Subject: 10-inch long-range FPV quadcopter, 3,000 a year

Hello,

We supply aircraft to firms that build inspection systems for power lines and pipelines. They add their own radio, ground station and cameras. We need a ready-built 10-inch long-range FPV quadcopter for them, 3,000 a year, at about 450 euros ex works without battery.

It must carry 1.5 kg on top, made up of our six-cell pack (22.2 V, 8 Ah, about 1 kg, 140 x 50 mm, strapped on, XT60 plug) and a small load such as a 150 g action camera on the usual three-prong M5 mount. With the pack alone we want 25 minutes of hover and a fifth of the charge left. Fully loaded, a short burst of thrust should reach four times the weight. Without battery it should stay under 1,050 g.

Crews carry it in a case 400 x 400 x 60 mm inside, with propellers and video antenna taken off. It flies outdoors in dry weather, from -10 to 40 °C. Damage at one motor must not scrap the whole frame.

Our customers hold spares, so please keep to these fits:
- motors on four M3 screws on a 19 mm circle
- propellers with a 5 mm bore and M5 nut
- flight electronics on 30.5 mm square holes
- a 19 mm analog pilot camera with M2 side screws, which tilts by hand from level to at least 35 degrees up
- 5.8 GHz video with an SMA antenna, an 868/915 MHz control link and an 18 mm square satellite receiver

Your works and its suppliers, as we understand it, cover sheet metal, milling, turning, grinding, casting, tube bending, moulding in plastic and rubber, printing, coating and circuit-board assembly. Nobody there cuts carbon fibre.

Regards,
Purchasing, flight equipment

The designer's answer:

**What the flying asks for**

I take 35 N as each rotor's structural load. Four give 140 N. On 0.86 kg of aircraft and 1.5 kg of load that is 140 / (2.36 × 9.81) = 6 g, so the top deck must carry 1.5 × 9.81 × 6.05 = 89 N.

Hover sets the endurance. The pack holds 22.2 × 8 = 178 Wh, and I plan on 270 W.

**Four discs round a narrow body**

The propellers are 254 mm across. I put the motors on a 420 mm diagonal, which makes a 297 mm square and leaves 43 mm between neighbouring discs. The body runs fore and aft through that gap. Its tail is 33 mm wide at propeller height, and the blade tips pass it by about 5.5 mm. On a 400 mm diagonal the rear discs would cut into the tail.

Folding arms would pack smaller, but each hinge adds weight and play. Without propellers and video antenna the rigid frame measures 350 x 334 x 52 mm, so the case takes it as it is.

**Arms between two plates**

Carbon sheet is out, so plates and arms are 7075-T6 aluminium, anodised. A one-piece cross 7.5 mm thick would need a 350 x 334 mm blank of 2.5 kg. Four separate arms need about 1 kg, and one can be replaced alone. Both the price and the repair request point the same way.

The arm roots lie between a 3 mm bottom plate and a 3 mm middle plate, with three M3 screws through each root. Each arm is 15 x 7.5 mm, pocketed from below into a channel with a 1 mm roof and zigzag ribs. The nine bays save about 22 g an arm over a solid bar. At 52 mm from the centre the section has about 290 mm⁴, so 35 N × 158 mm gives 81 MPa. The tip lifts 35 × 165³ / (3 × 71,000 × 260) = 2.8 mm.

**The deck for the battery**

The 2 mm top plate stands on six posts and the two camera plates. Between the strap slots 18.2 mm of width is left. Spread over the 107 mm span, 89 N gives 89 × 107 / 8 = 1,190 N mm and 98 MPa. A 2 mm EPDM pad keeps the pack just above the 1.65 mm screw heads. The 140 mm pack lies behind the camera mount and may reach 100 mm aft of the centre, where the blade tips still pass 5.7 mm off its corners. Its middle is then 30 mm aft of the motors' centre. On 1.86 kg in all, 1 kg × 30 mm shifts the balance by 16 mm, and the rear rotors carry about 11% more than the average. Straps alone could let the pack slip into the rear discs, and a cut cell can burn. So a stop moulded in PA6-GF30 sits under the deck's two rear screws, for about 3.5 g. Its 10 mm walls hold the pack's rear end within those 100 mm and guide its sides with 1 mm of play on each, which leaves 4.7 mm to the blade tips. If the front end, which only the straps hold, swings 12 mm aside, over 3 mm are left.

**Motors and propellers**

Each propeller sits directly on an outrunner of 900 rpm per volt, with no gearing. At 0.0106 N m/A it gives 0.33 N m at 31 A lasting and 0.58 N m at 55 A. A loaded hover needs 6 N per rotor and about 0.12 N m.

At 13,000 rpm, 0.58 N m is 790 W. If the propeller turns 55% of that into ideal lifting power, the thrust is about 28 N, so 35 N is a cautious load for the frame.

I buy the wound stator, magnets and 685 bearings. Base, bell and shaft are turned, and so is the mild steel ring that closes the magnets' flux. The nut clamps propeller and bell against a flange on the 42CrMo4 shaft. An O-ring under the lower bearing preloads the pair by an estimated 12 N. Hover stays below that; at full thrust the O-ring gives and the rotor rises slightly.

The propellers are moulded in PA6-GF30, in two hands, with a blunt trailing edge that fills in the mould.

**Nose and tail**

Two milled plates, 5.5 mm thick, hold the camera on M2 screws. Foam pads squeezed from 3 to 2 mm hold the angle. A set screw in each side of the camera moves in a window and ends the tilt at 0 and 40 degrees.

The tail is one TPU moulding on two posts. It carries the battery socket, the video antenna, the control dipole and the holder of the satellite receiver. Socket and antenna both point 40 degrees above level, so one mould direction forms both seats.

**Soft pieces and small parts**

Each aircraft has nine TPU pieces, which makes 27,000 a year. Printing would tie up machines far longer than a moulding press, so the price aim decides for moulds. Where screws pass through the arm guards and the camera mount, steel sleeves 0.2 to 0.3 mm shorter than the TPU carry the clamping force. Posts are turned from 6061, pads are die cut, and the wire covers are sawn from a polycarbonate profile.

**Current and cables**

The XT60 is a 60 A part. The flight controller reads the current and eases the throttles to 60 A lasting, 124 A for 5 s and 220 A for 1 s. Both peaks exceed the socket's rating, so the heat in its pins has to be measured before release, and the peaks shortened if it is too much. Two 12 AWG leads run over the transmitter and down between the arm roots to the speed controller. Three 18 AWG leads lie under a cover on each arm. The camera's wires hang slack for the tilt. There is no fuse, since a blown one would drop the aircraft.

The video transmitter's heat sink is bedded on the bottom plate, which then cools it. Openings in the hub let air reach the speed controller.

**Assembly and repair**

Arms and plates go together first, then posts, motors, nose, transmitter and tail. The speed controller drops over the battery leads' ends, so every thick lead is soldered from above. Filter board, wire covers, flight controller, top plate and battery stop follow, and propellers come last. To change an arm, the technician takes off the top plate, unsolders three leads, takes the nut off that corner of the board stack, draws the arm's three root screws, eases the others and slides it out sideways. For a rear arm the filter board's screw on that side must be backed off too, as its tip reaches 0.4 mm below the middle plate.

**Against the brief**

- Load of 1.5 kg: met, with 98 MPa in the deck and 81 MPa in the arms, against about 500 MPa that 7075-T6 stands.
- Mass under 1,050 g: not shown yet. The design weight is 860 g; a tally with the metal frame comes nearer 940 g, and the leads and the boards' components may add 50 g, all still estimates. That makes 990 g, only 6% below the limit, so a complete aircraft must be weighed; if it is over, the bottom plate needs larger openings.
- Hover for 25 minutes: to be tested. 178 × 0.8 / 270 gives nearly 32 minutes. At 990 g hovering takes about 300 W, which leaves 28. A pack at -10 °C gives less charge, so the hover must be timed there too.
- Burst of four times the weight: to be tested. 4 × 28 N against 24 N is 4.7, for 1 s. At the lasting 60 A I expect about 2.3.
- Case: met, 350 x 334 x 52 mm.
- Camera tilt: met, 0 to 40 degrees; the pads' grip is to be tested.
- Pack and action camera: met. The 140 mm pack fits into the 150 mm between the camera mount and the battery stop and plugs into an XT60; the mount has three prongs and an M5 nut.
- Repair: met, with a soldering iron.
- Spares and radio fits: met, as given. A spare camera without a second M2 side hole, 7.7 mm from its pivot, has no tilt stop.
- Dry weather, -10 to 40 °C: to be tested. The bearings have only shields. In still air the speed controller overheats at full current, so long bench runs need a fan. It lies under the pack and could set it on fire, so a temperature sensor is soldered to the middle of its board, and by it the flight controller eases the throttles towards hover in time; the threshold has still to be found by test.
- Price: not costed. Separate arms, moulded soft pieces and bought stators serve it, but all pieces and the assembly have yet to be priced against the 450 euros.

Two more points stay open. The belly hangs only 2.5 mm above the floor, and its screw heads 0.85 mm, so rough ground will touch them. The arm guards need longer feet, for which the case leaves almost 8 mm. The arms' first bending mode is estimated at 46 Hz, which the rotors pass near 2,800 rpm on the way up. The idle speed must be set above that, and a run-up must show how far the arms swing.

design.py (build123d, millimetres) builds the pieces and their assembly, and ends with product, the parts list, where each made piece names the folder of its shop programs. Its other words: bodies: what moves as one, the first standing still; joins: how the copies of a body hold; joints: a tree, each at 0 in the pose drawn; holds_by: the pair that keeps a setting, or hand, or load; stops: copies that meet at the end of a range; cables: drawn only; order: each copy with the way it comes from, and how far; show: about six seconds of the product at work; carries: the load of its use; yearly: how many are made in a year; spec: the ratings, loads, sizes and flows of such a product; drives: what moves each axis; tools: tool points with their payload; balances: it walks, flies, swims or balances; tolerances: datums, sizes and fits that matter, by piece. Part 1 of 2:

FILE: design.py
"""10-inch long-range FPV quadcopter. x to its left, y aft, z up; the origin lies on the floor amid the motors."""
import functools
import math

from build123d import *


# ---- Heights
PLATE_T, ARM_T, TOP_T, PAD_T = 3, 7.5, 2, 2
STANDOFF_D, STANDOFF_L = 5, 20
Z_BOTTOM = 2.5
Z_ARM = Z_BOTTOM + PLATE_T
Z_MIDDLE = Z_ARM + ARM_T
Z_DECK = Z_MIDDLE + PLATE_T
Z_TOP = Z_DECK + STANDOFF_L
Z_PAD = Z_TOP + TOP_T
TALL = Z_TOP - Z_ARM

# ---- Fasteners
M3, M3_CLEAR, M3_CORE, M3_HEAD_ROOM = 3, 3.2, 2.5, 6.2
M2, M2_CLEAR, M2_CORE = 2, 2.2, 1.6
M16, M16_CLEAR = 1.6, 1.8
TAPPING_PILOT = 1.7
PRESS_NUT_HOLE, PRESS_NUT_D, PRESS_NUT_H = 4.2, 5.6, 1.5  # knurled press-in nut M3
LIMITER_D, GUARD_LIMITER_L, MOUNT_LIMITER_L = 4.5, 1.2, 1.8  # steel sleeves take the screws' force past the soft pieces
TAPPING_L, TAPPING_DEPTH, TAPPING_BOSS = 9.5, 9, 5.4
STANDOFF_THREAD = 8
DRAFT, SOFT_GRIP = 1, 0.3  # a soft holder's bore is so much smaller than what it grips

# ---- Frame
REACH = 210  # half the motor diagonal
ARM_W = 15
SIDE_X, WAIST_X, CHANNEL_X = 17.3, 17.3, 7.5
ROOT_Y, ROOT_GAP = 57.5, 0.1
LOBE_END, CLAMP_AT = 40, 33  # along the arm
CHANNEL_Y = 20
STACK = 30.5  # flight stack pattern, 30.5 square
POST_X, POST_Y, TAIL_POST_Y = 12.5, 53.5, 112.5
NOSE_X, NOSE_TOP_Y, NOSE_FOOT_Y = 14.25, -90, -95
ARM_EDGE = ARM_W / math.sqrt(2)  # where an arm's edge crosses the axes
# the motor pad from the motor's axis: along the arm, across it, corner radius
MOTOR_PAD = [(-25, -7.5, 25), (-6, -14.2, 20), (14, -14.6, 13), (14, 4.5, 7), (23.8, 13.3, 1), (3, 16.8, 40), (-25, 7.5, 25)]
MOTOR_PCD, SHAFT_ROOM = 19, 9  # four M3 on a circle of 19
# half outlines, from the nose aft: x, y, corner radius
BOTTOM_NOSE = [(0, -102, 20), (9, -99.5, 10), (SIDE_X, -99.5, 2.5)]
BOTTOM_TAIL = [(SIDE_X, 69.5, 3), (13, 73.5, 3), (13, 90, 3), (17.8, 94.5, 3), (17.8, 127.5, 1.5), (11, 127.5, 2), (9.5, 132.5, 2)]
BOTTOM_VENTS = [(-33, 10, 22), (0, 18, 20), (81.5, 14, 16)]  # y, width, length
HUB_WINDOW = 20  # lets air through to the speed controller
# The arm is a ribbed channel, open below: in aluminium it weighs what a solid carbon one does, and full thrust lifts its end 3 mm
ARM_ROOF, ROOT_WALL, TIP_WALL, POCKET_R = 1, 3, 1.4, 1.6
BAY_FIRST, BAY_PITCH, BAY_COUNT, BAY_RIB = 52, 15, 9, 1.8  # triangular bays between zigzag ribs; the rib is measured along the arm
PAD_POCKET = [(-22, -5.6), (-11.2, -10), (-11.2, 9.4), (-22, 6.4)]  # from the motor's axis
CROSS_W, CROSS_REACH, BOSS_R = 6.8, (12.2, 13.6, 10, 12.6), 3.3  # the pocket between the motor screws' bosses, anticlockwise from the tip
ROOT_WINDOWS = [[(2.1, 2.1), (15.3, 2.1), (15.3, 9), (9.7, 14.3), (2.1, 6.7)], [(9.5, 21.5), (15.6, 27.6), (15.6, 49.5), (9.5, 49.5)]]
TOP_OUTLINE = [(7, -86.5, 4), (10.5, -89, 2), (10.5, -93.7, 2.5), (18, -93.7, 3.5), (18, -85, 4), (13.5, -80, 4), (13.5, -64, 4), (16, -60, 4), (16, -49, 4),
               (14.5, -46, 4), (14.5, 47, 4), (16, 50, 4), (16, 57, 4), (14.5, 60, 4), (14.5, 106, 4), (16.2, 109, 4), (16.2, 116, 3.4), (9, 116, 3), (7, 114.5, 3)]
SLOT_IN, SLOT_OUT, SLOT_R = 2.8, 8.2, 1.2
# strap slots: y of the front end inside and outside, then of the rear end outside and inside
SLOTS = [(-22, -19.5, -14, -16.5), (-10.5, -8, 7.5, 10), (15, 12.5, 18, 20.5), (28.5, 26, 46.5, 49), (56.5, 59, 64.5, 62), (66, 68.5, 78, 75.5)]
NOSE_SLOT, TAIL_SLOT = (-50, -47.5, -26, -28.5), (81.5, 84, 103, 105.5)
PAD_X, PAD_NOSE, PAD_SHOULDER, PAD_END, PAD_TONGUE, PAD_NOTCH = 13.5, -30.5, -23.5, 95, 99.2, 3.3
# the battery stop keeps the pack out of the rear discs; its plate lies behind the pad and beside it, a little lower than the pad
PACK_W, PACK_PLAY, PACK_END = 50, 1, 100
GUIDE_T, GUIDE_H, GUIDE_WALL, GUIDE_L, GUIDE_Y, REAR_WALL_L = 1.7, 10, 2, 10, 86, 26
GUIDE_OUTLINE = [(14.3, 99.7, 2), (14.3, 80, 1), (28.3, 80, 1.5), (28.3, 92, 3), (16.2, 110, 4), (16.2, 116, 3.4)]
COVER_FROM, COVER_TO, COVER_W, COVER_H, COVER_WALL, COVER_ROOF = 51, 179, 10, 3.6, 1.2, 1

# ---- Arm guard
GUARD_WALL, GUARD_PLAY, GUARD_FLOOR, GUARD_RISE, GUARD_FROM = 1.2, 0.2, 1.5, 6.3, -15.5
FOOT_TOP_D, FOOT_D = 28.8, 22  # the wells of the screws' heads break through its cone

# ---- Motor, 3110, 900 rpm/V; heights from the arm's top
STATOR_D, STATOR_H, STATOR_Z, STATOR_BORE = 31, 10, 6, 14
SLOT_COUNT, POLE_COUNT, SPOKE_COUNT = 12, 14, 6
YOKE_R, TOOTH_W, TIP_T, SLOT_MOUTH, END_TURN = 8.7, 2.6, 1, 1.6, 2
AIR_GAP, MAGNET_T, MAGNET_W, BOND = 0.25, 1.1, 6, 0.02
RING_BORE, STATOR_SEAT = STATOR_D + 2 * (AIR_GAP + MAGNET_T + BOND), STATOR_BORE - BOND
BEARING_BORE, BEARING_D, BEARING_W, BEARING_INNER, BEARING_SPLIT = 5, 11, 5, 6.9, 7.3  # 685 with shields
BALL_D, BALL_CIRCLE = 1.6, 8  # its row of balls is drawn as a ring
LOWER_BEARING_Z, UPPER_BEARING_Z, BEARING_SEAT = 3, 12, 10.99  # a light press, 11 M6, against a shoulder
TUBE_TOP = UPPER_BEARING_Z + BEARING_W
BASE_FOOT_D, BASE_D, BASE_H, BASE_STEP_D, BASE_MOUTH, BASE_SHOULDER = 25, 28, 3.6, 15.4, 11.4, 9.6
LOBE_W, LOBE_H, LOBE_ROUND, NOTCH_FROM, NOTCH_R = 6.4, 2.2, 3, 8.3, 2
RING_Z, RING_TOP, CEILING_Z, SEAT_Z, SEAT_D = 5.3, 17.5, 18.6, 22, 14
RING_RIM, RING_BELLY, BELL_NECK, BELL_CROWN, BELL_TOP = (18.1, RING_Z), (18.3, 10.5), (17.9, RING_TOP), (15, 20.2), (7.5, 21.3)
BELL_SHOULDER_R = 3.4
# the bell's spigot is bonded into the ring and ends in a comb, which spaces the magnets and stops them level with the stator
SPIGOT_D, SPIGOT_BORE, MAGNET_TOP, COMB_H, COMB_SLOT = RING_BORE - BOND, 31.8, STATOR_Z + STATOR_H, 2, MAGNET_W + 0.1
COMB_Z = MAGNET_TOP - COMB_H
SEAT_GROOVES, SEAT_GROOVE_DEPTH = 12, 0.3  # they bite into the propeller's hub
SPOKE_W, WINDOW_FROM, WINDOW_TO, WINDOW_R, WINDOW_Z = 2.2, 8.3, 16.4, 1.4, 18.2
BELL_INSIDE = [(SPIGOT_BORE / 2, COMB_Z), (SPIGOT_BORE / 2, WINDOW_Z), (SPIGOT_BORE / 2 + WINDOW_Z - CEILING_Z, CEILING_Z)]
SHAFT_D, SHAFT_FROM, SHAFT_TO, THREAD_FROM, CENTRE_HOLE = 5, 1.8, 38.2, 28, 2.4  # propeller seat: 5 mm, M5; one and a half full threads pass the nut
JOURNAL_D, PROP_SEAT_D = 4.99, 4.98  # the journal slides in the bearings
COLLAR_D, FLANGE_D, FLANGE_T, BELL_HOLE, PRESS_D = 6.8, 9.5, 1.1, 7, 7.04  # the propeller nut clamps the bell against the flange
SHAFT_TAP, SHAFT_DRILL = 6, 8
SHIM_D, SHIM_T, ORING_CORD, ORING_ROOM, SHAFT_SCREW_D, SHAFT_SCREW_H, SHAFT_SCREW_L = 6.8, 0.4, 1, 0.8, 7.5, 1.3, 5  # the O-ring preloads the bearings; the shim is picked to leave it its room
LEAD_IN = 0.3

# ---- Propeller, 10 x 4.5, three blades
HUB_D, HUB_H, HUB_BORE, BLADE_COUNT, PROP_POSE = 19, 8.5, 5.1, 3, 92
HUB_POCKET_FROM, HUB_POCKET_TO, HUB_POCKET_DEPTH, HUB_RIB = 5.4, 7.9, 6, 1.6
# radius, leading edge across and high, trailing edge across and high, thickness
BLADE = [(6, 5.4, 5.9, -5.8, 1.6, 5), (12, 7.2, 6.7, -8.2, 0.8, 3.9), (20, 9.5, 7.6, -11.2, -0.6, 3), (30, 10.4, 7.8, -12.3, -1.2, 2.6), (42, 10.4, 7.5, -12.3, -1, 2.4),
         (60, 9.5, 6.2, -11.5, -0.2, 2.1), (80, 7.8, 4.7, -10.1, 0.4, 1.8), (100, 5.6, 3.5, -8.7, 0.9, 1.5), (114, 3.8, 2.9, -7.9, 1.1, 1.3), (127, 2, 2.5, -7.1, 1.2, 1.1)]
CAMBER, TRAILING_LAND, TIP_ROUND, PROP_R = 0.035, 0.65, 4, 127  # a blunt trailing edge fills in the mould
BLEND_L, BLEND_SHARE = 3.5, 0.45  # the root blends into the hub over this length, by this share of the height that is left
NUT_FLANGE_D, NUT_AF, NUT_H = 11.8, 8, 6

# ---- Nose
CAMERA_Y, CAMERA_Z, CAMERA_TILT, CAMERA_MOST = -93, 21, 15, 40
CAMERA_W, CAMERA_FRONT, CAMERA_BACK, LENS_D, LENS_L, LENS_DOME = 19, 3.5, 8.5, 14, 6, 2.3  # 19 mm micro camera
CAMERA_TAP, LENS_THREAD, LENS_THREAD_L = 3.5, 12, 2  # M12 x 0.5 lens mount
CHEEK_T, RECESS_DEPTH, CAMERA_PAD_T = 5.5, 2, 3  # the foam pads are squeezed to 2
CHEEK_IN = NOSE_X - CHEEK_T / 2
# y, z, corner radius
CHEEK = [(-99.5, Z_ARM, 0.5), (-83.5, Z_ARM, 0.5), (-83.5, 17, 6), (-82, 20, 4), (-82, 31, 2), (-86, 33, 2), (-86, Z_TOP, 0.5), (-93.7, Z_TOP, 0.5), (-93.7, 33.5, 2),
         (-97, 32, 4), (-103, 25.5, 5), (-103, 20, 5), (-99.5, 14.5, 5)]
# the outer edge is bevelled along this line, and the bevel runs out where the line leaves the plate
CHEEK_BEVEL, BEVEL_LINE = 1.2, [(-102.5, 2, 2), (-82, 2, 2), (-82, 40, 2), (-97.5, 40, 2), (-97.5, 31.5, 2), (-103, 25.5, 5), (-103, 20, 5), (-101, 16.9, 2)]
RECESS = [(-97.3, 11.5, 1.4), (-88, 11.5, 1.4), (-86.5, 18, 3), (-88, 28.5, 1.4), (-95, 28.5, 2), (-100.3, 22.5, 2)]
STOP_R, STOP_L, STOP_IN = 7.7, 6, 2.5  # a set screw in the camera's second side hole ends the tilt in the window
STOP_SWING = STOP_R * math.sin(math.radians(CAMERA_MOST / 2))
STOP_AT = (STOP_SWING, -STOP_R * math.cos(math.radians(CAMERA_MOST / 2)))
CHEEK_WINDOW = [(CAMERA_Y + way * (STOP_SWING + M2 / 2 + 0.02), z, 1.4) for way, z in ((-1, 11.5), (1, 11.5), (1, 15.5), (-1, 15.5))]
CHEEK_TAP, CHEEK_DRILL = 5, 5.9
CAMERA_PAD_W, CAMERA_PAD_H, CAMERA_PAD_HOLE = 10, 12, 3
MOUNT_T, MOUNT_RISE = 2, 2
MOUNT_OUTLINE = [(7, -86.5, 4), (10.5, -89, 2), (10.5, -93.7, 2.5), (18, -93.7, 3.5), (18, -85, 4), (13.5, -80, 4), (13.5, -64, 4), (16, -60, 4), (16, -50, 3.3), (9.3, -50, 3), (7.5, -55, 3)]
PRONG_Y, PRONG_Z, PRONG_R, PRONG_FOOT, PRONG_X = -71.5, 47, 5.2, 15, 9.3
PRONG_MIDDLE, PRONG_GAP, PRONG_BOLT, FINGER_ROOM, PRONG_SPOT, PRONG_SPOT_DEPTH = 3.1, 3.2, 5.2, 7.7, 8, 0.6  # action camera mount, M5 bolt
BOLT_NUT_AF, BOLT_NUT_H, NUT_POCKET_DEPTH = 8, 2.5, 2.6  # the bolt's thin nut is pressed into the right prong
RIDGE_AT, RIDGE_W, RIDGE_H, RIDGE_FOOT, RIDGE_CREST = 11, 3, 2.4, 13, 6.5  # ribs across the mount, ahead of the prongs and behind them
BUZZER_Y, BUZZER_D, BUZZER_H, HOLDER_WALL, EAR_H, EAR_D, BUZZER_EAR = -64.8, 12, 9, 1, 2.5, 5.4, (6, -9)
HOLDER_LIP = 0.8  # keeps the buzzer down

# ---- Boards
GROMMET_HOLE, GROMMET_D, GROMMET_SHORT, GROMMET_LONG, BOARD_T = 4, 5.4, 1.5, 3.2, 1.6
Z_ESC = Z_DECK + PRESS_NUT_H + GROMMET_SHORT
Z_FC = Z_ESC + BOARD_T + 2 * GROMMET_LONG
SPACER_D, SPACER_L, FILTER_SCREW = 4, 3, (14.4, 42)  # the filter board is screwed to the middle plate
Z_FILTER = Z_DECK + SPACER_L
ESC_OUTLINE = [(10, -20, 4), (17.2, -24, 0.8), (24, -17.2, 0.8), (20, -10, 6), (20, 10, 6), (24, 17.2, 0.8), (17.2, 24, 0.8), (12.5, 21.3, 1), (10, 21.3, 1), (10, 27, 1)]
MOTOR_PAD_AT, LEAD_PITCH = 26.9, 2.4  # the motor leads' pads, along the arm and across it
FC_W, FC_L, FC_R, GROMMET_MOUTH = 36.5, 35, 1, 2.4
FILTER_OUTLINE = [(11, 27.8, 1), (17.2, 31, 1.5), (17.2, 45.5, 1.5), (11.5, 51, 1.5)]  # its rear corners find the two standoffs, with 0.3 of play
# plated holes for the leads, all soldered from above; plus on the left, minus on the right
BATTERY_PAD, BATTERY_HOLE = (4, 24.2), 3
FILTER_TAP, FILTER_INLET, FILTER_HOLE = (8.3, 25.2), (14.2, 33.5), 1.1  # on the speed controller and on the filter board
CAPACITOR_D, CAPACITOR_L, CAPACITOR_X, CAPACITOR_Y, CAPACITOR_PITCH, CAPACITOR_LEG = 12.5, 20, 3.5, 30.5, 5, 1.3  # a can may be 2 longer and 0.5 thicker, and then ends beside the standoff
# 1 mm pitch sockets: x of the middle, number of ways; the 9 V of the video socket fit no other plug
SOCKETS = {"esc": (0, 8), "camera": (3.5, 3), "buzzer": (-3.5, 2), "video": (-7.5, 5), "receiver": (-3, 4), "gps": (1, 4)}

# ---- Rear bay
VTX_Y, VTX_W, VTX_L, VTX_H, VTX_HOLES, VTX_TAP = 81.5, 29, 30.5, 10, 25, 4.5  # its heat sink; transmitter pattern, 25 square
VTX_BOARD_W, VTX_BOARD_L = 31.5, 37
VTX_SINK_H = 7.3  # the sink is bedded on the bottom plate with heat paste, so that the frame cools it
TRAY_WALL, TRAY_SILL, TRAY_H, TRAY_MOUTH, TRAY_PLAY = 1.3, 1.5, 7.4, 22, 0.2  # the tray is a frame, caught under the transmitter's board
RECEIVER_Y, RECEIVER_W, RECEIVER_L, RECEIVER_H = 113, 11, 18, 4

# ---- Tail
RAKE = 40  # of the antenna and the battery socket, above level
TAIL_X, SLEEVE_D, TAIL_ARM_IN = 16.5, 8, 11.5
XT_AT, XT_FACE_H, XT_UNDER, XT_BAND, XT_BAND_W = (132.3, 40.3), 12, 13.5, 1, 20
FLUTE_X, FLUTE_W, FLUTE_DEPTH, FLUTE_L = 3.5, 3.3, 0.4, 10
XT_W, XT_H, XT_SCREWS, XT_FLANGE_T, XT_PITCH, XT_DEPTH = 15.6, 8.2, 20.5, 1.5, 7.2, 10  # XT60 panel socket
SMA_AT, SMA_BLOCK_W, SMA_BELOW, SMA_WALL = (134.7, 21.9), 27, 8.3, 4.5
SMA_D, SMA_SCREWS, SMA_FLANGE_T, SMA_L, SMA_BODY_D = 6.35, 12, 1.6, 9.5, 4  # SMA, 1/4-36
TAIL_ARM_H, CHEEK_FOOT_Y, HINGE_Y, DIPOLE_Y, HINGE_SPOT = 10, 129.5, 151, 141.5, 1.5
Z_HINGE = Z_ARM + TAIL_ARM_H / 2
GUSSET, GUSSET_X = [(114.5, Z_ARM), (127.5, Z_ARM), (127.5, 14), (124.5, 20), (121, 20), (119.5, 13)], 17.8
DIPOLE_SPAN, DIPOLE_BODY, DIPOLE_BARREL, DIPOLE_ROD, DIPOLE_CAP_D, DIPOLE_CAP_L = 149, 4.8, 4, 1.5, 3.6, 15  # its body is caught between the tail's arms
DIPOLE_SLOT, DIPOLE_MOUTH = 2.6, 4.4  # it snaps up into a slot under each arm
SLEEVE_NOTCH_X, SLEEVE_NOTCH_Y, SLEEVE_NOTCH_Z = 15, 117, 27  # sets the sleeve's upper end off from the cheek
SLEEVE_MOUTH, SLEEVE_GRIP = 5.3, 4.8  # the cored bores narrow upward, and grip the standoffs at the top
ANTENNA_L, ANTENNA_ROD, ANTENNA_CAP_D, ANTENNA_CAP_L, ANTENNA_SLEEVE, ANTENNA_NUT_Z, ANTENNA_NUT_H = 146, 3.5, 14, 16.5, 31, 3.6, 8
GPS_Y, GPS_W, GPS_Z, GPS_H = 161, 18, 15.5, 6.5
GPS_HOLDER = [(147.3, 7, 3), (154, 7, 2), (156.5, 10.5, 2), (168, 10.5, 1), (173.5, 16.5, 1), (173.5, 20.3, 1), (147.3, 20.3, 1)]  # y, z, corner radius
GPS_CLIP_W, GPS_CLIP_Z, GPS_NOTCH_W = 10, 22.5, 9
GPS_PATCH_H, GPS_PLAY, GPS_LIP, GPS_LIP_LAND = 3, 0.15, 0.5, 0.2  # lips on both sides catch the board's ledge; their tops slope at 30 degrees
GPS_BEVEL = 1
GPS_CORE_W, GPS_CORE_FROM, GPS_CORE_TO, GPS_FLOOR = 19, 157.5, 167, 2  # cored from below
HINGE_BORE = STANDOFF_D - SOFT_GRIP


# ---- Helpers
def outline(corners, plane=Plane.XY):
    """A face bounded by straight lines through corners (x, y) or (x, y, radius)."""
    points = [Vector(c[0], c[1]) for c in corners]
    runs = []
    for k, corner in enumerate(corners):
        here, radius = points[k], corner[2] if len(corner) > 2 else 0
        back, on = (points[k - 1] - here).normalized(), (points[(k + 1) % len(points)] - here).normalized()
        half = math.radians(back.get_angle(on)) / 2
        if radius:
            tangent = radius / math.tan(half)
            runs.append([here + back * tangent, here + (back + on).normalized() * (radius / math.sin(half) - radius), here + on * tangent])
        else:
            runs.append([here])
    with BuildSketch() as sketch:
        with BuildLine():
            for run, following in zip(runs, runs[1:] + runs[:1]):
                if len(run) == 3:
                    ThreePointArc(*run)
                Line(run[-1], following[0])
        make_face()
    face = sketch.face()
    return plane * (face if face.normal_at().Z > 0 else -face)


def both_sides(half):
    """The corners of a left half, followed by their mirror images."""
    return list(half) + [(-c[0], *c[1:]) for c in reversed(half) if c[0]]


def turned(corners, angle):
    c, s = math.cos(math.radians(angle)), math.sin(math.radians(angle))
    return [(p[0] * c - p[1] * s, p[0] * s + p[1] * c, *p[2:]) for p in corners]


def pair(x, y):
    return [(x, y), (-x, y)]


def four(x, y):
    return pair(x, y) + pair(x, -y)


def side(x):
    """The plane of a side view at x: y to the right, z up."""
    return Plane.YZ.offset(x)


def raked(at):
    """A face of the tail through (y, z), square to the antenna; its y points down the slope."""
    return Plane((0, *at), x_dir=(1, 0, 0), z_dir=(0, math.cos(math.radians(RAKE)), math.sin(math.radians(RAKE))))


def on_rake(at, out, down):
    point = raked(at).from_local_coords((0, down, out))
    return point.Y, point.Z


def slot_corners(slot, hand):
    return [(hand * x, y, SLOT_R) for x, y in zip((SLOT_IN, SLOT_OUT, SLOT_OUT, SLOT_IN), slot)]


STACK_HOLES = four(STACK / 2, STACK / 2)
CLAMP_HOLES = four(*turned([(CLAMP_AT, 0)], 45)[0])
POST_HOLES = four(POST_X, POST_Y)
TAIL_POST_HOLES = pair(POST_X, TAIL_POST_Y)
MOUNT_HOLES = pair(NOSE_X, NOSE_TOP_Y) + pair(POST_X, -POST_Y)
TOP_HOLES = pair(NOSE_X, NOSE_TOP_Y) + POST_HOLES + TAIL_POST_HOLES
VTX_SCREWS = [(x, VTX_Y + y) for x, y in four(VTX_HOLES / 2, VTX_HOLES / 2)]
BUZZER_SCREWS = pair(BUZZER_EAR[0], BUZZER_Y + BUZZER_EAR[1])
FILTER_SCREWS = pair(*FILTER_SCREW)
MOTOR_HOLES = [turned([(MOTOR_PCD / 2, 0)], 45 + 90 * k)[0] for k in range(4)]
WAIST_R, ARMPIT_R, LOBE_R, LOBE_TIP_R, LOBE_PIT_R = 13, 3.5, 5, 1.5, 2.6
LOBE = [(*turned([(LOBE_END, -ARM_W / 2)], 45)[0], LOBE_R), (*turned([(LOBE_END, ARM_W / 2)], 45)[0], LOBE_TIP_R), (SIDE_X, SIDE_X + ARM_EDGE, LOBE_PIT_R)]
WAIST = (WAIST_X, WAIST_X - ARM_EDGE, WAIST_R)
HUB_SIDE = [(x, -y, r) for x, y, r in reversed([WAIST] + LOBE)] + [WAIST] + LOBE  # both lobes of one side, from the front


# ---- Frame
def make_bottom_plate():
    with BuildPart() as plate:
        extrude(outline(both_sides(BOTTOM_NOSE + HUB_SIDE + BOTTOM_TAIL)), PLATE_T)
        with BuildSketch():
            for y, width, length in BOTTOM_VENTS:
                with Locations((0, y)):
                    RectangleRounded(width, length, 3)
            with Locations(*STACK_HOLES, *CLAMP_HOLES, *POST_HOLES, *TAIL_POST_HOLES, *pair(NOSE_X, NOSE_FOOT_Y)):
                Circle(M3_CLEAR / 2)
            with Locations(*VTX_SCREWS):
                Circle(M16_CLEAR / 2)
            with Locations(*BUZZER_SCREWS):
                Circle(M2_CLEAR / 2)
        extrude(amount=PLATE_T, mode=Mode.SUBTRACT)
    return plate.part


def make_middle_plate():
    prong = [(SIDE_X, ROOT_Y, 3), (CHANNEL_X, ROOT_Y, 2), (CHANNEL_X, CHANNEL_Y, 3)]
    with BuildPart() as plate:
        extrude(outline(both_sides([(x, -y, r) for x, y, r in reversed(prong)] + HUB_SIDE + prong)), PLATE_T)
        with BuildSketch():
            with Locations(*STACK_HOLES, *CLAMP_HOLES):
                Circle(PRESS_NUT_HOLE / 2)
            with Locations(*POST_HOLES):
                Circle(M3_CLEAR / 2)
            with Locations(*FILTER_SCREWS):
                Circle(M2 / 2)
            RectangleRounded(HUB_WINDOW, HUB_WINDOW, 4)
        extrude(amount=PLATE_T, mode=Mode.SUBTRACT)
    return plate.part


def make_top_plate():
    with BuildPart() as plate:
        extrude(outline(both_sides(TOP_OUTLINE)), TOP_T)
        extrude([outline(slot_corners(slot, hand)) for slot in [NOSE_SLOT, *SLOTS, TAIL_SLOT] for hand in (1, -1)], TOP_T, mode=Mode.SUBTRACT)
        with Locations(*TOP_HOLES):
            Hole(M3_CLEAR / 2)
    return plate.part


def arm_bay(k):
    """The corners of one bay; the walls thin out towards the motor."""
    apex, hand, foot = BAY_FIRST + BAY_PITCH * k, (-1) ** k, BAY_PITCH - BAY_RIB
    wall = lambda x: ROOT_WALL + (TIP_WALL - ROOT_WALL) * (x - BAY_FIRST + BAY_PITCH) / (BAY_PITCH * (BAY_COUNT + 1))
    return [(x, way * (ARM_W / 2 - wall(x))) for x, way in ((apex - foot, -hand), (apex + foot, -hand), (apex, hand))]


def rounded(corners):
    return outline([c if len(c) > 2 else (*c, POCKET_R) for c in corners])


ARM_HOLES = turned([STACK_HOLES[0], CLAMP_HOLES[0], POST_HOLES[0]], -45) + [(REACH + u, v) for u, v in MOTOR_HOLES]
CROSS = [c for k, reach in enumerate(CROSS_REACH) for c in turned([(reach, -CROSS_W / 2), (reach, CROSS_W / 2), (CROSS_W / 2, CROSS_W / 2, BOSS_R)], 90 * k)]


def arm_pockets():
    return [rounded(arm_bay(k)) for k in range(BAY_COUNT)] + [Pos(REACH, 0) * rounded(corners) for corners in (PAD_POCKET, CROSS)]


@functools.cache
def make_arm_a():
    """Lies along x, from the aircraft's middle."""
    root = [(SIDE_X, SIDE_X + ARM_EDGE, ARMPIT_R), (SIDE_X, ROOT_Y, 3), (CHANNEL_X, ROOT_Y, 2), (CHANNEL_X, 15, 4), (ROOT_GAP, 7.5, 2), (ROOT_GAP, ROOT_GAP, 2),
            (WAIST_X, ROOT_GAP, 0.5), WAIST]  # the four roots meet in the middle
    with BuildPart() as arm:
        extrude(outline(turned(root, -45) + [(REACH + u, v, r) for u, v, r in MOTOR_PAD]), ARM_T)
        extrude(arm_pockets(), ARM_T - ARM_ROOF, mode=Mode.SUBTRACT)
        extrude([rounded(turned(window, -45)) for window in ROOT_WINDOWS], ARM_T, mode=Mode.SUBTRACT)
        with Locations(*ARM_HOLES):
            Hole(M3_CLEAR / 2)
        with Locations((REACH, 0)):
            Hole(SHAFT_ROOM / 2)
    return arm.part


def make_arm_b():
    return mirror(make_arm_a(), Plane.XZ)


PAD_HALF = [(0, PAD_NOSE, 3), (PAD_X, PAD_SHOULDER, 1), (PAD_X, POST_Y - PAD_NOTCH, 0.5), (POST_X - PAD_NOTCH, POST_Y - PAD_NOTCH, 3), (POST_X - PAD_NOTCH, POST_Y + PAD_NOTCH, 3),
            (PAD_X, POST_Y + PAD_NOTCH, 0.5), (PAD_X, PAD_END, 1), (SLOT_OUT, PAD_END, 1), (SLOT_OUT, TAIL_SLOT[1], SLOT_R), (SLOT_IN, TAIL_SLOT[0], SLOT_R), (SLOT_IN, PAD_TONGUE, 1)]


def make_battery_pad():
    with BuildPart() as pad:
        extrude(outline(both_sides(PAD_HALF)), PAD_T)
        extrude([outline(slot_corners(slot, hand)) for slot in SLOTS for hand in (1, -1)], PAD_T, mode=Mode.SUBTRACT)
    return pad.part


def make_battery_stop():
    with BuildPart() as stop:
        extrude(outline(both_sides(GUIDE_OUTLINE)), GUIDE_T)
        with BuildSketch():
            with Locations((0, PACK_END + GUIDE_WALL / 2)):
                RectangleRounded(REAR_WALL_L, GUIDE_WALL, 0.8)
            with Locations(*pair(PACK_W / 2 + PACK_PLAY + GUIDE_WALL / 2, GUIDE_Y)):
                RectangleRounded(GUIDE_WALL, GUIDE_L, 0.8)
        extrude(amount=GUIDE_H, taper=DRAFT)
        with Locations(*TAIL_POST_HOLES):
            Hole(M3_CLEAR / 2)
    return stop.part


def standoff(length):
    with BuildPart() as post:
        with BuildSketch(Plane.XZ):
            Polygon((M3 / 2, 0), (STANDOFF_D / 2 - LEAD_IN, 0), (STANDOFF_D / 2, LEAD_IN), (STANDOFF_D / 2, length - LEAD_IN), (STANDOFF_D / 2 - LEAD_IN, length), (M3 / 2, length),
                    (M3 / 2, length - STANDOFF_THREAD), (M3_CORE / 2, length - STANDOFF_THREAD), (M3_CORE / 2, STANDOFF_THREAD), (M3 / 2, STANDOFF_THREAD), align=None)
        revolve()
    return post.part


def make_standoff():
    return standoff(STANDOFF_L)


def make_tail_standoff():
    return standoff(TALL)


def make_hinge_spacer():
    return standoff(2 * TAIL_ARM_IN)


COVER_SECTION = both_sides([(COVER_W / 2 - COVER_WALL, COVER_H - COVER_ROOF, 0.8), (COVER_W / 2 - COVER_WALL, 0), (COVER_W / 2, 0), (COVER_W / 2, COVER_H, 1.9)])


def make_wire_cover():
    with BuildPart() as cover:
        extrude(outline(COVER_SECTION, side(0)), COVER_TO - COVER_FROM)
    return cover.part


def pad_outline(grow, z):
    """The motor pad's outline, grown by so much, at height z."""
    with BuildSketch() as sketch:
        add(outline([(-45, -ARM_W / 2), *MOTOR_PAD, (-45, ARM_W / 2)]))
        offset(amount=grow, kind=Kind.INTERSECTION)
    return Pos(0, 0, z) * sketch.face()


@functools.cache
def make_guard_a():
    floor = Z_ARM - GUARD_FLOOR
    with BuildPart() as guard:
        extrude(pad_outline(GUARD_PLAY + GUARD_WALL, floor), GUARD_FLOOR + GUARD_RISE)
        extrude(pad_outline(GUARD_PLAY, Z_ARM), GUARD_RISE, mode=Mode.SUBTRACT)
        split(bisect_by=side(GUARD_FROM))
        Cone(FOOT_D / 2, FOOT_TOP_D / 2, floor, align=(Align.CENTER, Align.CENTER, Align.MIN))
        with BuildSketch():
            with Locations(*MOTOR_HOLES):
                Circle(M3_HEAD_ROOM / 2)
        extrude(amount=floor, taper=DRAFT, mode=Mode.SUBTRACT)
        with Locations(*MOTOR_HOLES):
            Hole(LIMITER_D / 2)
        with BuildSketch():
            Circle(SHAFT_ROOM / 2 + 0.5)
        extrude(amount=Z_ARM, taper=DRAFT, mode=Mode.SUBTRACT)
    return guard.part


def make_guard_b():
    return mirror(make_guard_a(), Plane.XZ)


# ---- Motor
NOTCH = [(NOTCH_FROM, LOBE_W / math.sqrt(2) - NOTCH_FROM, NOTCH_R), (BASE_D, LOBE_W / math.sqrt(2) - BASE_D),
         (BASE_D, BASE_D - LOBE_W / math.sqrt(2)), (NOTCH_FROM, NOTCH_FROM - LOBE_W / math.sqrt(2), NOTCH_R)]
LOBE_TIP = turned([(BASE_FOOT_D / 2 - 0.1, v, LOBE_ROUND) for v, _ in pair(-LOBE_W / 2, 0)], 45)
FOOT = [corner for k in range(4) for corner in turned([NOTCH[0], NOTCH[3], *LOBE_TIP], 90 * k)]


def make_motor_base():
    seat, tube, lower = BEARING_SEAT / 2, STATOR_SEAT / 2, LOWER_BEARING_Z + BEARING_W
    with BuildPart() as base:
        with BuildSketch(Plane.XZ):
            Polygon((BASE_MOUTH / 2, 0), (BASE_FOOT_D / 2, 0), (BASE_FOOT_D / 2, LOBE_H - 0.7), (BASE_D / 2, BASE_H - 0.6), (BASE_D / 2, BASE_H), (BASE_STEP_D / 2, BASE_H),
                    (BASE_STEP_D / 2, STATOR_Z), (tube, STATOR_Z), (tube, TUBE_TOP - LEAD_IN), (tube - LEAD_IN, TUBE_TOP), (seat + LEAD_IN, TUBE_TOP), (seat, TUBE_TOP - LEAD_IN),
                    (seat, UPPER_BEARING_Z), (BASE_SHOULDER / 2, UPPER_BEARING_Z), (BASE_SHOULDER / 2, lower), (seat, lower), (seat, LOWER_BEARING_Z),
                    (BASE_MOUTH / 2, LOWER_BEARING_Z - 0.5), align=None)
        revolve()
        with BuildSketch():
            Circle(BASE_D)
            add(outline(FOOT), mode=Mode.SUBTRACT)
        extrude(amount=LOBE_H, mode=Mode.SUBTRACT)
        extrude(outline(turned(NOTCH, 180)), BASE_H, mode=Mode.SUBTRACT)  # the leads leave here
        with BuildSketch():
            with Locations(*MOTOR_HOLES):
                Circle(M3 / 2)
        extrude(amount=BASE_H, mode=Mode.SUBTRACT)
    return base.part


def sector_opening(count, inner, outer, web, radius):
    """One of count openings between straight webs, about the x axis."""
    apex, half = web / 2 / math.sin(math.pi / count), math.tan(math.pi / count)
    with BuildSketch() as sketch:
        Circle(outer)
        Circle(inner, mode=Mode.SUBTRACT)
        Polygon((apex, 0), (apex + outer, -outer * half), (apex + outer, outer * half), align=None, mode=Mode.INTERSECT)
        fillet(sketch.vertices(), radius)
    return sketch.face()


def make_bell():
    window = sector_opening(SPOKE_COUNT, WINDOW_FROM, WINDOW_TO, SPOKE_W, WINDOW_R)
    with BuildPart() as bell:
        with BuildSketch(Plane.XZ):
            with BuildLine():
                RadiusArc(BELL_NECK, BELL_CROWN, -BELL_SHOULDER_R)
                Polyline(BELL_CROWN, BELL_TOP, (SEAT_D / 2, SEAT_Z), (BELL_HOLE / 2, SEAT_Z), (BELL_HOLE / 2, CEILING_Z + LEAD_IN), (BELL_HOLE / 2 + LEAD_IN, CEILING_Z),
                         *reversed(BELL_INSIDE), (SPIGOT_D / 2 - LEAD_IN, COMB_Z), (SPIGOT_D / 2, COMB_Z + LEAD_IN), (SPIGOT_D / 2, RING_TOP), BELL_NECK)
            make_face()
        revolve()
        with BuildSketch(Plane.XY.offset(COMB_Z)):
            with PolarLocations(SPIGOT_BORE / 2, POLE_COUNT):
                Rectangle(3, COMB_SLOT)
        extrude(amount=COMB_H, mode=Mode.SUBTRACT)
        extrude([Rot(0, 0, 360 / SPOKE_COUNT * k) * Pos(0, 0, WINDOW_Z) * window for k in range(SPOKE_COUNT)], SEAT_Z, mode=Mode.SUBTRACT)
        groove = outline([(0, SEAT_Z - SEAT_GROOVE_DEPTH), *pair(2 * SEAT_GROOVE_DEPTH, SEAT_Z + SEAT_GROOVE_DEPTH)], side(BELL_HOLE / 2 - 0.2))
        extrude([Rot(0, 0, 360 / SEAT_GROOVES * k) * groove for k in range(SEAT_GROOVES)], SEAT_D / 2, mode=Mode.SUBTRACT)
    return bell.part


def tube(bore, diameter, length, z=0):
    with BuildPart() as part:
        with BuildSketch(Plane.XY.offset(z)):
            Circle(diameter / 2)
            Circle(bore / 2, mode=Mode.SUBTRACT)
        extrude(amount=length)
    return part.part


def make_guard_sleeve():
    return tube(M3_CLEAR, LIMITER_D, GUARD_LIMITER_L)


def make_mount_sleeve():
    return tube(M3_CLEAR, LIMITER_D, MOUNT_LIMITER_L)


def make_flux_ring():
    with BuildPart() as ring:
        with BuildSketch(Plane.XZ):
            with BuildLine():
                ThreePointArc(RING_RIM, RING_BELLY, BELL_NECK)
                Polyline(BELL_NECK, (RING_BORE / 2 + LEAD_IN, RING_TOP), (RING_BORE / 2, RING_TOP - LEAD_IN), (RING_BORE / 2, RING_Z), RING_RIM)
            make_face()
        revolve()
    return ring.part


FLANGE_Z, PRESS_TOP = CEILING_Z - FLANGE_T, SEAT_Z - SEAT_GROOVE_DEPTH
SHAFT_LOWER = [(JOURNAL_D / 2 - LEAD_IN, SHAFT_FROM), (JOURNAL_D / 2, SHAFT_FROM + LEAD_IN), (JOURNAL_D / 2, TUBE_TOP), (COLLAR_D / 2, TUBE_TOP), (COLLAR_D / 2, FLANGE_Z), (FLANGE_D / 2, FLANGE_Z)]
SHAFT_UPPER = [(FLANGE_D / 2, CEILING_Z), (PRESS_D / 2, CEILING_Z), (PRESS_D / 2, PRESS_TOP - LEAD_IN), (PRESS_D / 2 - LEAD_IN, PRESS_TOP), (PROP_SEAT_D / 2, PRESS_TOP),
               (PROP_SEAT_D / 2, SHAFT_TO - 0.5), (PROP_SEAT_D / 2 - 0.5, SHAFT_TO)]


def make_shaft():
    with BuildPart() as shaft:
        with BuildSketch(Plane.XZ):
            Polygon((M3 / 2, SHAFT_FROM), *SHAFT_LOWER, *SHAFT_UPPER, (CENTRE_HOLE / 2, SHAFT_TO), (0, SHAFT_TO - CENTRE_HOLE / 2), (0, SHAFT_FROM + SHAFT_DRILL),
                    (M3_CORE / 2, SHAFT_FROM + SHAFT_DRILL), (M3_CORE / 2, SHAFT_FROM + SHAFT_TAP), (M3 / 2, SHAFT_FROM + SHAFT_TAP), align=None)
        revolve()
    return shaft.part


def make_magnet():
    with BuildPart() as magnet:
        with BuildSketch(Plane.XY.offset(STATOR_Z)):
            Circle(RING_BORE / 2 - BOND)
            Circle(STATOR_D / 2 + AIR_GAP, mode=Mode.SUBTRACT)
            Rectangle(RING_BORE, MAGNET_W, align=(Align.MIN, Align.CENTER), mode=Mode.INTERSECT)
        extrude(amount=STATOR_H)
    return magnet.part


def make_stator_core():
    with BuildPart() as core:
        with BuildSketch(Plane.XY.offset(STATOR_Z)):
            Circle(STATOR_D / 2)
            Circle(STATOR_D / 2 - TIP_T, mode=Mode.SUBTRACT)
            with PolarLocations(STATOR_D / 2, SLOT_COUNT, 180 / SLOT_COUNT):
                Rectangle(3 * TIP_T, SLOT_MOUTH, mode=Mode.SUBTRACT)
            with PolarLocations((YOKE_R + STATOR_D / 2 - TIP_T) / 2, SLOT_COUNT):
                Rectangle(STATOR_D / 2 - YOKE_R, TOOTH_W)
            Circle(YOKE_R)
            Circle(STATOR_BORE / 2, mode=Mode.SUBTRACT)
        extrude(amount=STATOR_H)
    return core.part


def make_winding():
    middle, inner, outer = STATOR_Z + STATOR_H / 2, YOKE_R + 0.1, STATOR_D / 2 - TIP_T - 0.5
    with BuildPart() as coil:
        for radius, turn in ((inner, END_TURN - 0.7), (outer, END_TURN)):
            with BuildSketch(side(radius)):
                with Locations((0, middle)):
                    RectangleRounded(2 * radius * math.tan(math.pi / SLOT_COUNT) - 0.3, STATOR_H + 2 * turn, turn + 0.5)
        loft()
        with Locations((0, 0, middle)):
            Box(STATOR_D, TOOTH_W, STATOR_H, mode=Mode.SUBTRACT)
    with BuildPart() as winding:
        with PolarLocations(0, SLOT_COUNT):
            add(coil.part)
        add(tube(2 * inner + 1, 2 * inner + 3, 0.8, STATOR_Z - 1.7))  # the links from coil to coil
    return winding.part


def make_bearing_inner():
    with BuildPart() as ring:
        add(tube(BEARING_BORE, BEARING_INNER, BEARING_W))
        with Locations((0, 0, BEARING_W / 2)):
            Torus(BALL_CIRCLE / 2, BALL_D / 2 + 0.04, mode=Mode.SUBTRACT)  # raceway
    return ring.part


def make_bearing_outer():
    with BuildPart() as ring:
        add(tube(BEARING_SPLIT, BEARING_D, BEARING_W))
        with Locations((0, 0, BEARING_W / 2)):
            Torus(BALL_CIRCLE / 2, BALL_D / 2)
    return ring.part


def make_shim():
    return tube(SHAFT_D + 0.05, SHIM_D, SHIM_T)


def make_o_ring():
    with BuildPart() as ring:
        Torus((SHAFT_D + ORING_CORD) / 2, ORING_CORD / 2)
    return ring.part


# ---- Propeller
def blade_row(radius):
    """The blade's sizes at that radius, on a smooth curve through the rows; the tip's corners are rounded."""
    k = max(i for i in range(len(BLADE) - 1) if BLADE[i][0] <= radius)
    before, a, b, after = BLADE[max(k - 1, 0)], BLADE[k], BLADE[k + 1], BLADE[min(k + 2, len(BLADE) - 1)]
    step = b[0] - a[0]
    t = (radius - a[0]) / step
    row = [(1 + 2 * t) * (1 - t) ** 2 * a[i] + t * t * (3 - 2 * t) * b[i]
           + step * t * (1 - t) * ((1 - t) * (b[i] - before[i]) / (b[0] - before[0]) - t * (after[i] - a[i]) / (after[0] - a[0])) for i in range(1, 6)]
    lead, trail = Vector(radius, row[0], row[1]), Vector(radius, row[2], row[3])
    into = max(radius - (PROP_R - TIP_ROUND), 0)
    lost = (trail - lead).normalized() * (TIP_ROUND - math.sqrt(TIP_ROUND ** 2 - into ** 2))
    return lead + lost, trail - lost * 0.25, row[4]


def blade_section(radius):
    """A cambered aerofoil with a round nose and a blunt trailing edge."""
    lead, trail, thick = blade_row(radius)
    chord = trail - lead
    up = Vector(0, chord.Z, -chord.Y).normalized()
    points = []
    for k in range(-8, 9):
        s = (1 - math.cos(math.pi * k / 10)) / (1 - math.cos(math.pi * 0.8))
        half = 5 * thick * (0.2969 * math.sqrt(s) - 0.126 * s - 0.3516 * s ** 2 + 0.2843 * s ** 3 - 0.1036 * s ** 4)
        point = lead + chord * s + up * (4 * CAMBER * chord.length * s * (1 - s) + math.copysign(half, k))
        point += Vector(0, 0, math.copysign(TRAILING_LAND / 2 * math.sqrt(s), k))
        near = min(max(1 - (math.hypot(point.X, point.Y) - HUB_D / 2) / BLEND_L, 0), 1.2)
        left = (HUB_H - 0.5 if k > 0 else 0.2) - point.Z
        points.append(point + Vector(0, 0, BLEND_SHARE * near ** 3 * left * math.sin(math.pi * s)))
    return Face(Wire([Edge.make_spline(points, parameters=list(range(len(points)))), Edge.make_line(points[-1], points[0])]))


ROOT_STATIONS = [6, 8, 9.5, 11]
BLADE_STATIONS = [13, 15, 18, 24, 31, 39, 48, 58, 69, 80, 91, 101, 109, 115, 119.5, 122.5, 124.5, 125.8, 126.7]

@functools.cache
def make_propeller_ccw():
    with BuildPart() as blade:
        loft([blade_section(radius) for radius in ROOT_STATIONS + BLADE_STATIONS])
    lean = HUB_POCKET_DEPTH * math.tan(math.radians(DRAFT))
    with BuildPart() as pocket:
        loft([Pos(0, 0, z) * sector_opening(2 * BLADE_COUNT, HUB_POCKET_FROM + less, HUB_POCKET_TO - less, HUB_RIB + 2 * less, 0.8) for z, less in ((0, 0), (HUB_POCKET_DEPTH, lean))])
    with BuildPart() as propeller:
        Cylinder(HUB_D / 2, HUB_H, rotation=(0, 0, 60), align=(Align.CENTER, Align.CENTER, Align.MIN))
        chamfer(propeller.edges().group_by(Axis.Z)[-1], 0.4)
        with PolarLocations(0, BLADE_COUNT):
            add(blade.part)
        with PolarLocations(0, 2 * BLADE_COUNT, 30):
            add(pocket.part, mode=Mode.SUBTRACT)
        Hole(HUB_BORE / 2)
    return propeller.part


def make_propeller_cw():
    return mirror(make_propeller_ccw(), Plane.XZ)


# ---- Nose
@functools.cache
def make_camera_plate_left():
    with BuildPart() as bevelled:
        with BuildSketch(side(CHEEK_IN - 1)):
            add(outline(BEVEL_LINE))
            offset(amount=0.2)
        extrude(amount=CHEEK_T + 1)
        chamfer(bevelled.edges().group_by(Axis.X)[-1], CHEEK_BEVEL + 0.2)
    with BuildPart() as plate:
        extrude(outline(CHEEK, side(CHEEK_IN)), CHEEK_T)
        add(bevelled.part, mode=Mode.INTERSECT)
        extrude(outline(RECESS, side(CHEEK_IN + CHEEK_T)), -RECESS_DEPTH, mode=Mode.SUBTRACT)
        extrude(outline(CHEEK_WINDOW, side(CHEEK_IN)), CHEEK_T, mode=Mode.SUBTRACT)
        with Locations(Location((NOSE_X, CAMERA_Y, CAMERA_Z), (0, 90, 0))):
            Hole(M2_CLEAR / 2)
        with Locations((NOSE_X, NOSE_TOP_Y, Z_TOP)):
            Hole(M3 / 2, CHEEK_TAP)
            Hole(M3_CORE / 2, CHEEK_DRILL)
        with Locations((NOSE_X, NOSE_FOOT_Y, Z_ARM)):
            Hole(M3 / 2, CHEEK_WINDOW[0][1] + 1 - Z_ARM)
    return plate.part


def make_camera_plate_right():
    return mirror(make_camera_plate_left(), Plane.YZ)


CAMERA_PAD = [(x * CAMERA_PAD_W / 2, y * CAMERA_PAD_H / 2, 3) for x, y in ((1, 1), (-1, 1), (-1, -1), (1, -1))]


def make_camera_pad():
    with BuildPart() as pad:
        extrude(outline(CAMERA_PAD), CAMERA_PAD_T)
        Hole(CAMERA_PAD_HOLE / 2)
    return pad.part


NUT_FLOOR = Plane((NUT_POCKET_DEPTH - PRONG_X, PRONG_Y, PRONG_Z), x_dir=(0, 1, 0), z_dir=(-1, 0, 0))


def make_action_camera_mount():
    top = Z_PAD + MOUNT_T
    with BuildPart() as mount:
        extrude(outline(both_sides(MOUNT_OUTLINE), Plane.XY.offset(Z_PAD)), MOUNT_T)
        for z, width, length in ((top, 26, 26), (top + MOUNT_RISE, 2 * PRONG_X + 1, PRONG_FOOT + 1)):
            with BuildSketch(Plane.XY.offset(z)):
                with Locations((0, PRONG_Y)):
                    RectangleRounded(width, length, length / 8)
        loft()
        ridge = both_sides([(RIDGE_FOOT, top - 1), (RIDGE_FOOT, top + 0.3), (RIDGE_CREST, top + RIDGE_H, 15)])
        for y, _ in pair(RIDGE_AT, 0):
            extrude(outline(ridge, Plane.XZ.offset(y - PRONG_Y)), RIDGE_W / 2, both=True)
        with BuildSketch(side(0)):
            with BuildLine():
                crown = CenterArc((PRONG_Y, PRONG_Z), PRONG_R, 18, 144)
                Polyline(crown @ 1, (PRONG_Y - PRONG_FOOT / 2, top), (PRONG_Y + PRONG_FOOT / 2, top), crown @ 0)
            make_face()
        extrude(amount=PRONG_X, both=True)
        with Locations(*[Location((x, PRONG_Y, PRONG_Z), (0, 90, 0)) for x, _ in pair((PRONG_MIDDLE + PRONG_GAP) / 2, 0)]):
            Cylinder(FINGER_ROOM, PRONG_GAP, mode=Mode.SUBTRACT)
        with Locations(side(PRONG_X) * Pos(PRONG_Y, PRONG_Z)):
            CounterBoreHole(PRONG_BOLT / 2, PRONG_SPOT / 2, PRONG_SPOT_DEPTH, 2 * PRONG_X)
        with BuildSketch(NUT_FLOOR):
            RegularPolygon((BOLT_NUT_AF - SOFT_GRIP) / 2, 6, major_radius=False)
        extrude(amount=NUT_POCKET_DEPTH, mode=Mode.SUBTRACT)
        with Locations(*[(x, y, top) for x, y in MOUNT_HOLES]):
            Hole(LIMITER_D / 2)
    return mount.part


def make_buzzer_holder():
    with BuildPart() as holder:
        with BuildSketch():
            Circle(BUZZER_D / 2 + HOLDER_WALL)
        extrude(amount=BUZZER_H + HOLDER_LIP)
        with BuildSketch():
            for x, y in pair(*BUZZER_EAR):
                SlotCenterPoint((x * 0.75, y * 0.75), (x, y), EAR_D)
        extrude(amount=EAR_H)
        Cylinder((BUZZER_D - SOFT_GRIP) / 2, 2 * BUZZER_H, mode=Mode.SUBTRACT)
        Hole(BUZZER_D / 2 - HOLDER_LIP)
        with Locations(*pair(*BUZZER_EAR)):
            Hole(M2_CLEAR / 2)
    return holder.part


# ---- Rear bay and tail
def make_transmitter_tray():
    x, y = VTX_W / 2 + TRAY_PLAY + TRAY_WALL, VTX_L / 2 + TRAY_PLAY + TRAY_WALL
    with BuildPart() as tray:
        extrude(outline(both_sides([(x - 2, -y), (x, 2 - y), (x, y - 2), (x - 2, y)])), TRAY_H)
        with BuildSketch():
            RectangleRounded(VTX_W + 2 * TRAY_PLAY, VTX_L + 2 * TRAY_PLAY, 2.5)
        extrude(amount=TRAY_H, mode=Mode.SUBTRACT)
        with BuildSketch(Plane.XY.offset(TRAY_SILL)):
            Rectangle(TRAY_MOUTH, 2 * y)  # air passes at both ends
        extrude(amount=TRAY_H, mode=Mode.SUBTRACT)
    return tray.part


def down_to(point, z):
    """From a point (y, z) forward along the rake, to height z."""
    return point[0] - (point[1] - z) / math.tan(math.radians(RAKE)), z


Z_TAIL_ARM = Z_ARM + TAIL_ARM_H
XT_TOP, XT_CHIN, XT_THROAT = on_rake(XT_AT, 0, -XT_FACE_H / 2), on_rake(XT_AT, 0, XT_FACE_H / 2), on_rake(XT_AT, -XT_UNDER, XT_FACE_H / 2)
XT_POCKET, XT_PLAY = 17, 0.15
TAIL_ROOM = [(TAIL_POST_Y - SLEEVE_D, Z_ARM), (HINGE_Y + 10, Z_ARM), (HINGE_Y + 10, Z_TAIL_ARM + 1), on_rake(SMA_AT, 1.5, SMA_BELOW), on_rake(SMA_AT, -SMA_WALL, SMA_BELOW),
             on_rake(SMA_AT, -SMA_WALL, -19), (TAIL_POST_Y - SLEEVE_D, on_rake(SMA_AT, -SMA_WALL, -19)[1])]


RIB_FOOT = (TAIL_POST_Y + SLEEVE_D / 2, Z_ARM)
TAIL_RIB = [(TAIL_POST_Y, Z_ARM), RIB_FOOT, on_rake(SMA_AT, -SMA_WALL, raked(SMA_AT).to_local_coords(Vector(0, *RIB_FOOT)).Y), TAIL_ROOM[5], (TAIL_POST_Y, TAIL_ROOM[5][1])]
DIPOLE_WAY = [(DIPOLE_Y + y, z) for y, z in both_sides([(DIPOLE_MOUTH / 2, Z_ARM), (DIPOLE_SLOT / 2, Z_ARM + 1.8), (DIPOLE_SLOT / 2, Z_HINGE)])]


def make_tail_mount():
    band = on_rake(XT_AT, 0, -XT_FACE_H / 2 - XT_BAND)
    sma_foot = on_rake(SMA_AT, 0, SMA_BELOW)
    arm_end = [(HINGE_Y + 1.5, Z_ARM), (HINGE_Y + 4.5, Z_HINGE, 2), (HINGE_Y + 1.5, Z_TAIL_ARM)]
    with BuildPart() as tail:
        extrude(outline([(TAIL_POST_Y, Z_ARM), *arm_end, (CHEEK_FOOT_Y, Z_TAIL_ARM), XT_THROAT, XT_CHIN, XT_TOP, down_to(XT_TOP, Z_TOP), (TAIL_POST_Y, Z_TOP)], side(0)), TAIL_X, both=True)
        extrude(outline([down_to(band, Z_TOP), (band[0] - 6, Z_TOP), XT_TOP, band], side(0)), XT_BAND_W / 2, both=True)
        extrude(outline([down_to(sma_foot, Z_HINGE), sma_foot, on_rake(SMA_AT, 0, -11), on_rake(SMA_AT, -10, -11)], side(0)), SMA_BLOCK_W / 2, both=True)
        extrude(outline(GUSSET, side(0)), GUSSET_X, both=True)
        extrude(outline(TAIL_ROOM, side(0)), TAIL_ARM_IN, both=True, mode=Mode.SUBTRACT)
        with BuildSketch(Plane.XY.offset(SLEEVE_NOTCH_Z)):
            with Locations(*pair(TAIL_X, TAIL_POST_Y)):
                Rectangle(2 * (TAIL_X - SLEEVE_NOTCH_X), 2 * (SLEEVE_NOTCH_Y - TAIL_POST_Y))
        extrude(amount=Z_TOP - SLEEVE_NOTCH_Z, mode=Mode.SUBTRACT)
        with BuildSketch(Plane.XY.offset(Z_ARM)):
            with Locations(*TAIL_POST_HOLES):
                Circle(SLEEVE_D / 2)
        extrude(amount=TALL)
        for hand in (1, -1):
            extrude(outline(TAIL_RIB, side(hand * POST_X)), -hand * SLEEVE_D / 2)
        with BuildSketch(raked(XT_AT)):
            RectangleRounded(XT_W + 2 * XT_PLAY, XT_H + 2 * XT_PLAY, 1)
        extrude(amount=-XT_POCKET, mode=Mode.SUBTRACT)
        with Locations(*[raked(XT_AT) * Pos(*at) for at in pair(XT_SCREWS / 2, 0)]):
            Hole(TAPPING_PILOT / 2, TAPPING_DEPTH)
        with BuildSketch(raked(XT_AT)):
            with Locations(*pair(FLUTE_X, -XT_FACE_H / 2 - XT_BAND)):
                Rectangle(FLUTE_W, 2 * FLUTE_DEPTH)
        extrude(amount=-FLUTE_L, mode=Mode.SUBTRACT)
        with BuildSketch(raked(SMA_AT)):
            with Locations(*pair(SMA_SCREWS / 2, 0)):
                Circle(TAPPING_BOSS / 2)
        extrude(amount=-TAPPING_DEPTH)
        with Locations(raked(SMA_AT)):
            Hole(SMA_BODY_D / 2 + 0.2, SMA_WALL)
            with Locations(*pair(SMA_SCREWS / 2, 0)):
                Hole(TAPPING_PILOT / 2, TAPPING_DEPTH)
        with Locations(side(0) * Pos(DIPOLE_Y, Z_HINGE)):
            Hole((DIPOLE_BARREL - SOFT_GRIP) / 2)
        extrude(outline(DIPOLE_WAY, side(0)), TAIL_X, both=True, mode=Mode.SUBTRACT)
        with Locations(side(TAIL_X) * Pos(HINGE_Y, Z_HINGE), side(-TAIL_X) * Pos(HINGE_Y, Z_HINGE) * Rot(0, 180, 0)):
            CounterBoreHole(M3_CLEAR / 2, M3_HEAD_ROOM / 2, HINGE_SPOT, TAIL_X)
        with Locations(*[(x, y, Z_ARM) for x, y in TAIL_POST_HOLES]):
            Cone(SLEEVE_MOUTH / 2, SLEEVE_GRIP / 2, TALL, align=(Align.CENTER, Align.CENTER, Align.MIN), mode=Mode.SUBTRACT)
    return tail.part


def make_gps_holder():
    half = TAIL_ARM_IN + 0.02  # the hinge screws squeeze it between the tail's arms
    (rear, top, _), under = GPS_HOLDER[5], GPS_HOLDER[2][1]
    wall, lip, ledge = GPS_W / 2 + GPS_PLAY, GPS_W / 2 - GPS_LIP, GPS_Z + GPS_H - GPS_PATCH_H
    seat = both_sides([(wall, GPS_Z), (wall, ledge), (lip, ledge), (lip, ledge + GPS_LIP_LAND), (wall, top), (wall, GPS_CLIP_Z)])
    with BuildPart() as holder:
        extrude(outline(GPS_HOLDER, side(0)), half, both=True)
        extrude(outline(both_sides([(half, 0), (half, top - GPS_BEVEL), (half - GPS_BEVEL, top)]), Plane.XZ.offset(-GPS_Y)), GPS_W, both=True, mode=Mode.INTERSECT)
        extrude(outline([(GPS_Y, top - 1), (rear, top - 1), (rear, top), (rear - 2, GPS_CLIP_Z), (GPS_Y, GPS_CLIP_Z)], side(0)), GPS_CLIP_W / 2, both=True)
        extrude(outline(seat, Plane.XZ.offset(-GPS_Y)), wall, both=True, mode=Mode.SUBTRACT)
        with BuildSketch(Plane.XY.offset(GPS_Z)):
            with Locations((0, GPS_Y - GPS_W / 2)):
                Rectangle(GPS_NOTCH_W, GPS_W)  # the leads come in here
        extrude(amount=GPS_H, mode=Mode.SUBTRACT)
        with BuildSketch(Plane.XY.offset(under - 1)):
            with Locations((0, (GPS_CORE_FROM + GPS_CORE_TO) / 2)):
                RectangleRounded(GPS_CORE_W, GPS_CORE_TO - GPS_CORE_FROM, 1.5)
        extrude(amount=GPS_Z - GPS_FLOOR - under + 1, taper=DRAFT, mode=Mode.SUBTRACT)
        with Locations(side(0) * Pos(HINGE_Y, Z_HINGE)):
            Hole(HINGE_BORE / 2)
    return holder.part


# ---- Boards
ESC_CORNERS, FILTER_CORNERS = both_sides(ESC_OUTLINE), both_sides(FILTER_OUTLINE)
FC_CORNERS = both_sides([(FC_W / 2, -FC_L / 2, FC_R), (FC_W / 2, FC_L / 2, FC_R)])
CAPACITOR_HOLES = [(CAPACITOR_X + x, CAPACITOR_Y - CAPACITOR_LEG) for x, _ in pair(CAPACITOR_PITCH / 2, 0)]


def board(corners, thickness, holes, hole):
    with BuildPart() as part:
        extrude(outline(corners), thickness)
        with Locations(*holes):
            Hole(hole / 2)
    return part.part


def make_speed_controller():
    with BuildPart() as part:
        add(board(ESC_CORNERS, BOARD_T, STACK_HOLES, GROMMET_HOLE))
        with Locations(*pair(*BATTERY_PAD)):
            Hole(BATTERY_HOLE / 2)
    return part.part


def make_temperature_sensor():
    with BuildPart() as sensor:
        Box(2, 1.25, 0.8, align=(Align.CENTER, Align.CENTER, Align.MIN))
    return sensor.part


def make_flight_controller():
    with BuildPart() as part:
        add(board(FC_CORNERS, BOARD_T, STACK_HOLES, GROMMET_HOLE))
        with Locations(*four(STACK / 2, FC_L / 2)):
            Box(GROMMET_MOUTH, FC_L - STACK, 2 * BOARD_T, mode=Mode.SUBTRACT)  # the grommets are pushed in from the edge
    return part.part


def make_filter_board():
    with BuildPart() as part:
        add(board(FILTER_CORNERS, BOARD_T, CAPACITOR_HOLES, 0.8))
        with Locations(*FILTER_SCREWS):
            Hole(M2_CLEAR / 2)
    return part.part


# ---- Bought parts
def lathe(*profile):
    with BuildPart() as part:
        with BuildSketch(Plane.XZ):
            Polygon(*profile, align=None)
        revolve()
    return part.part
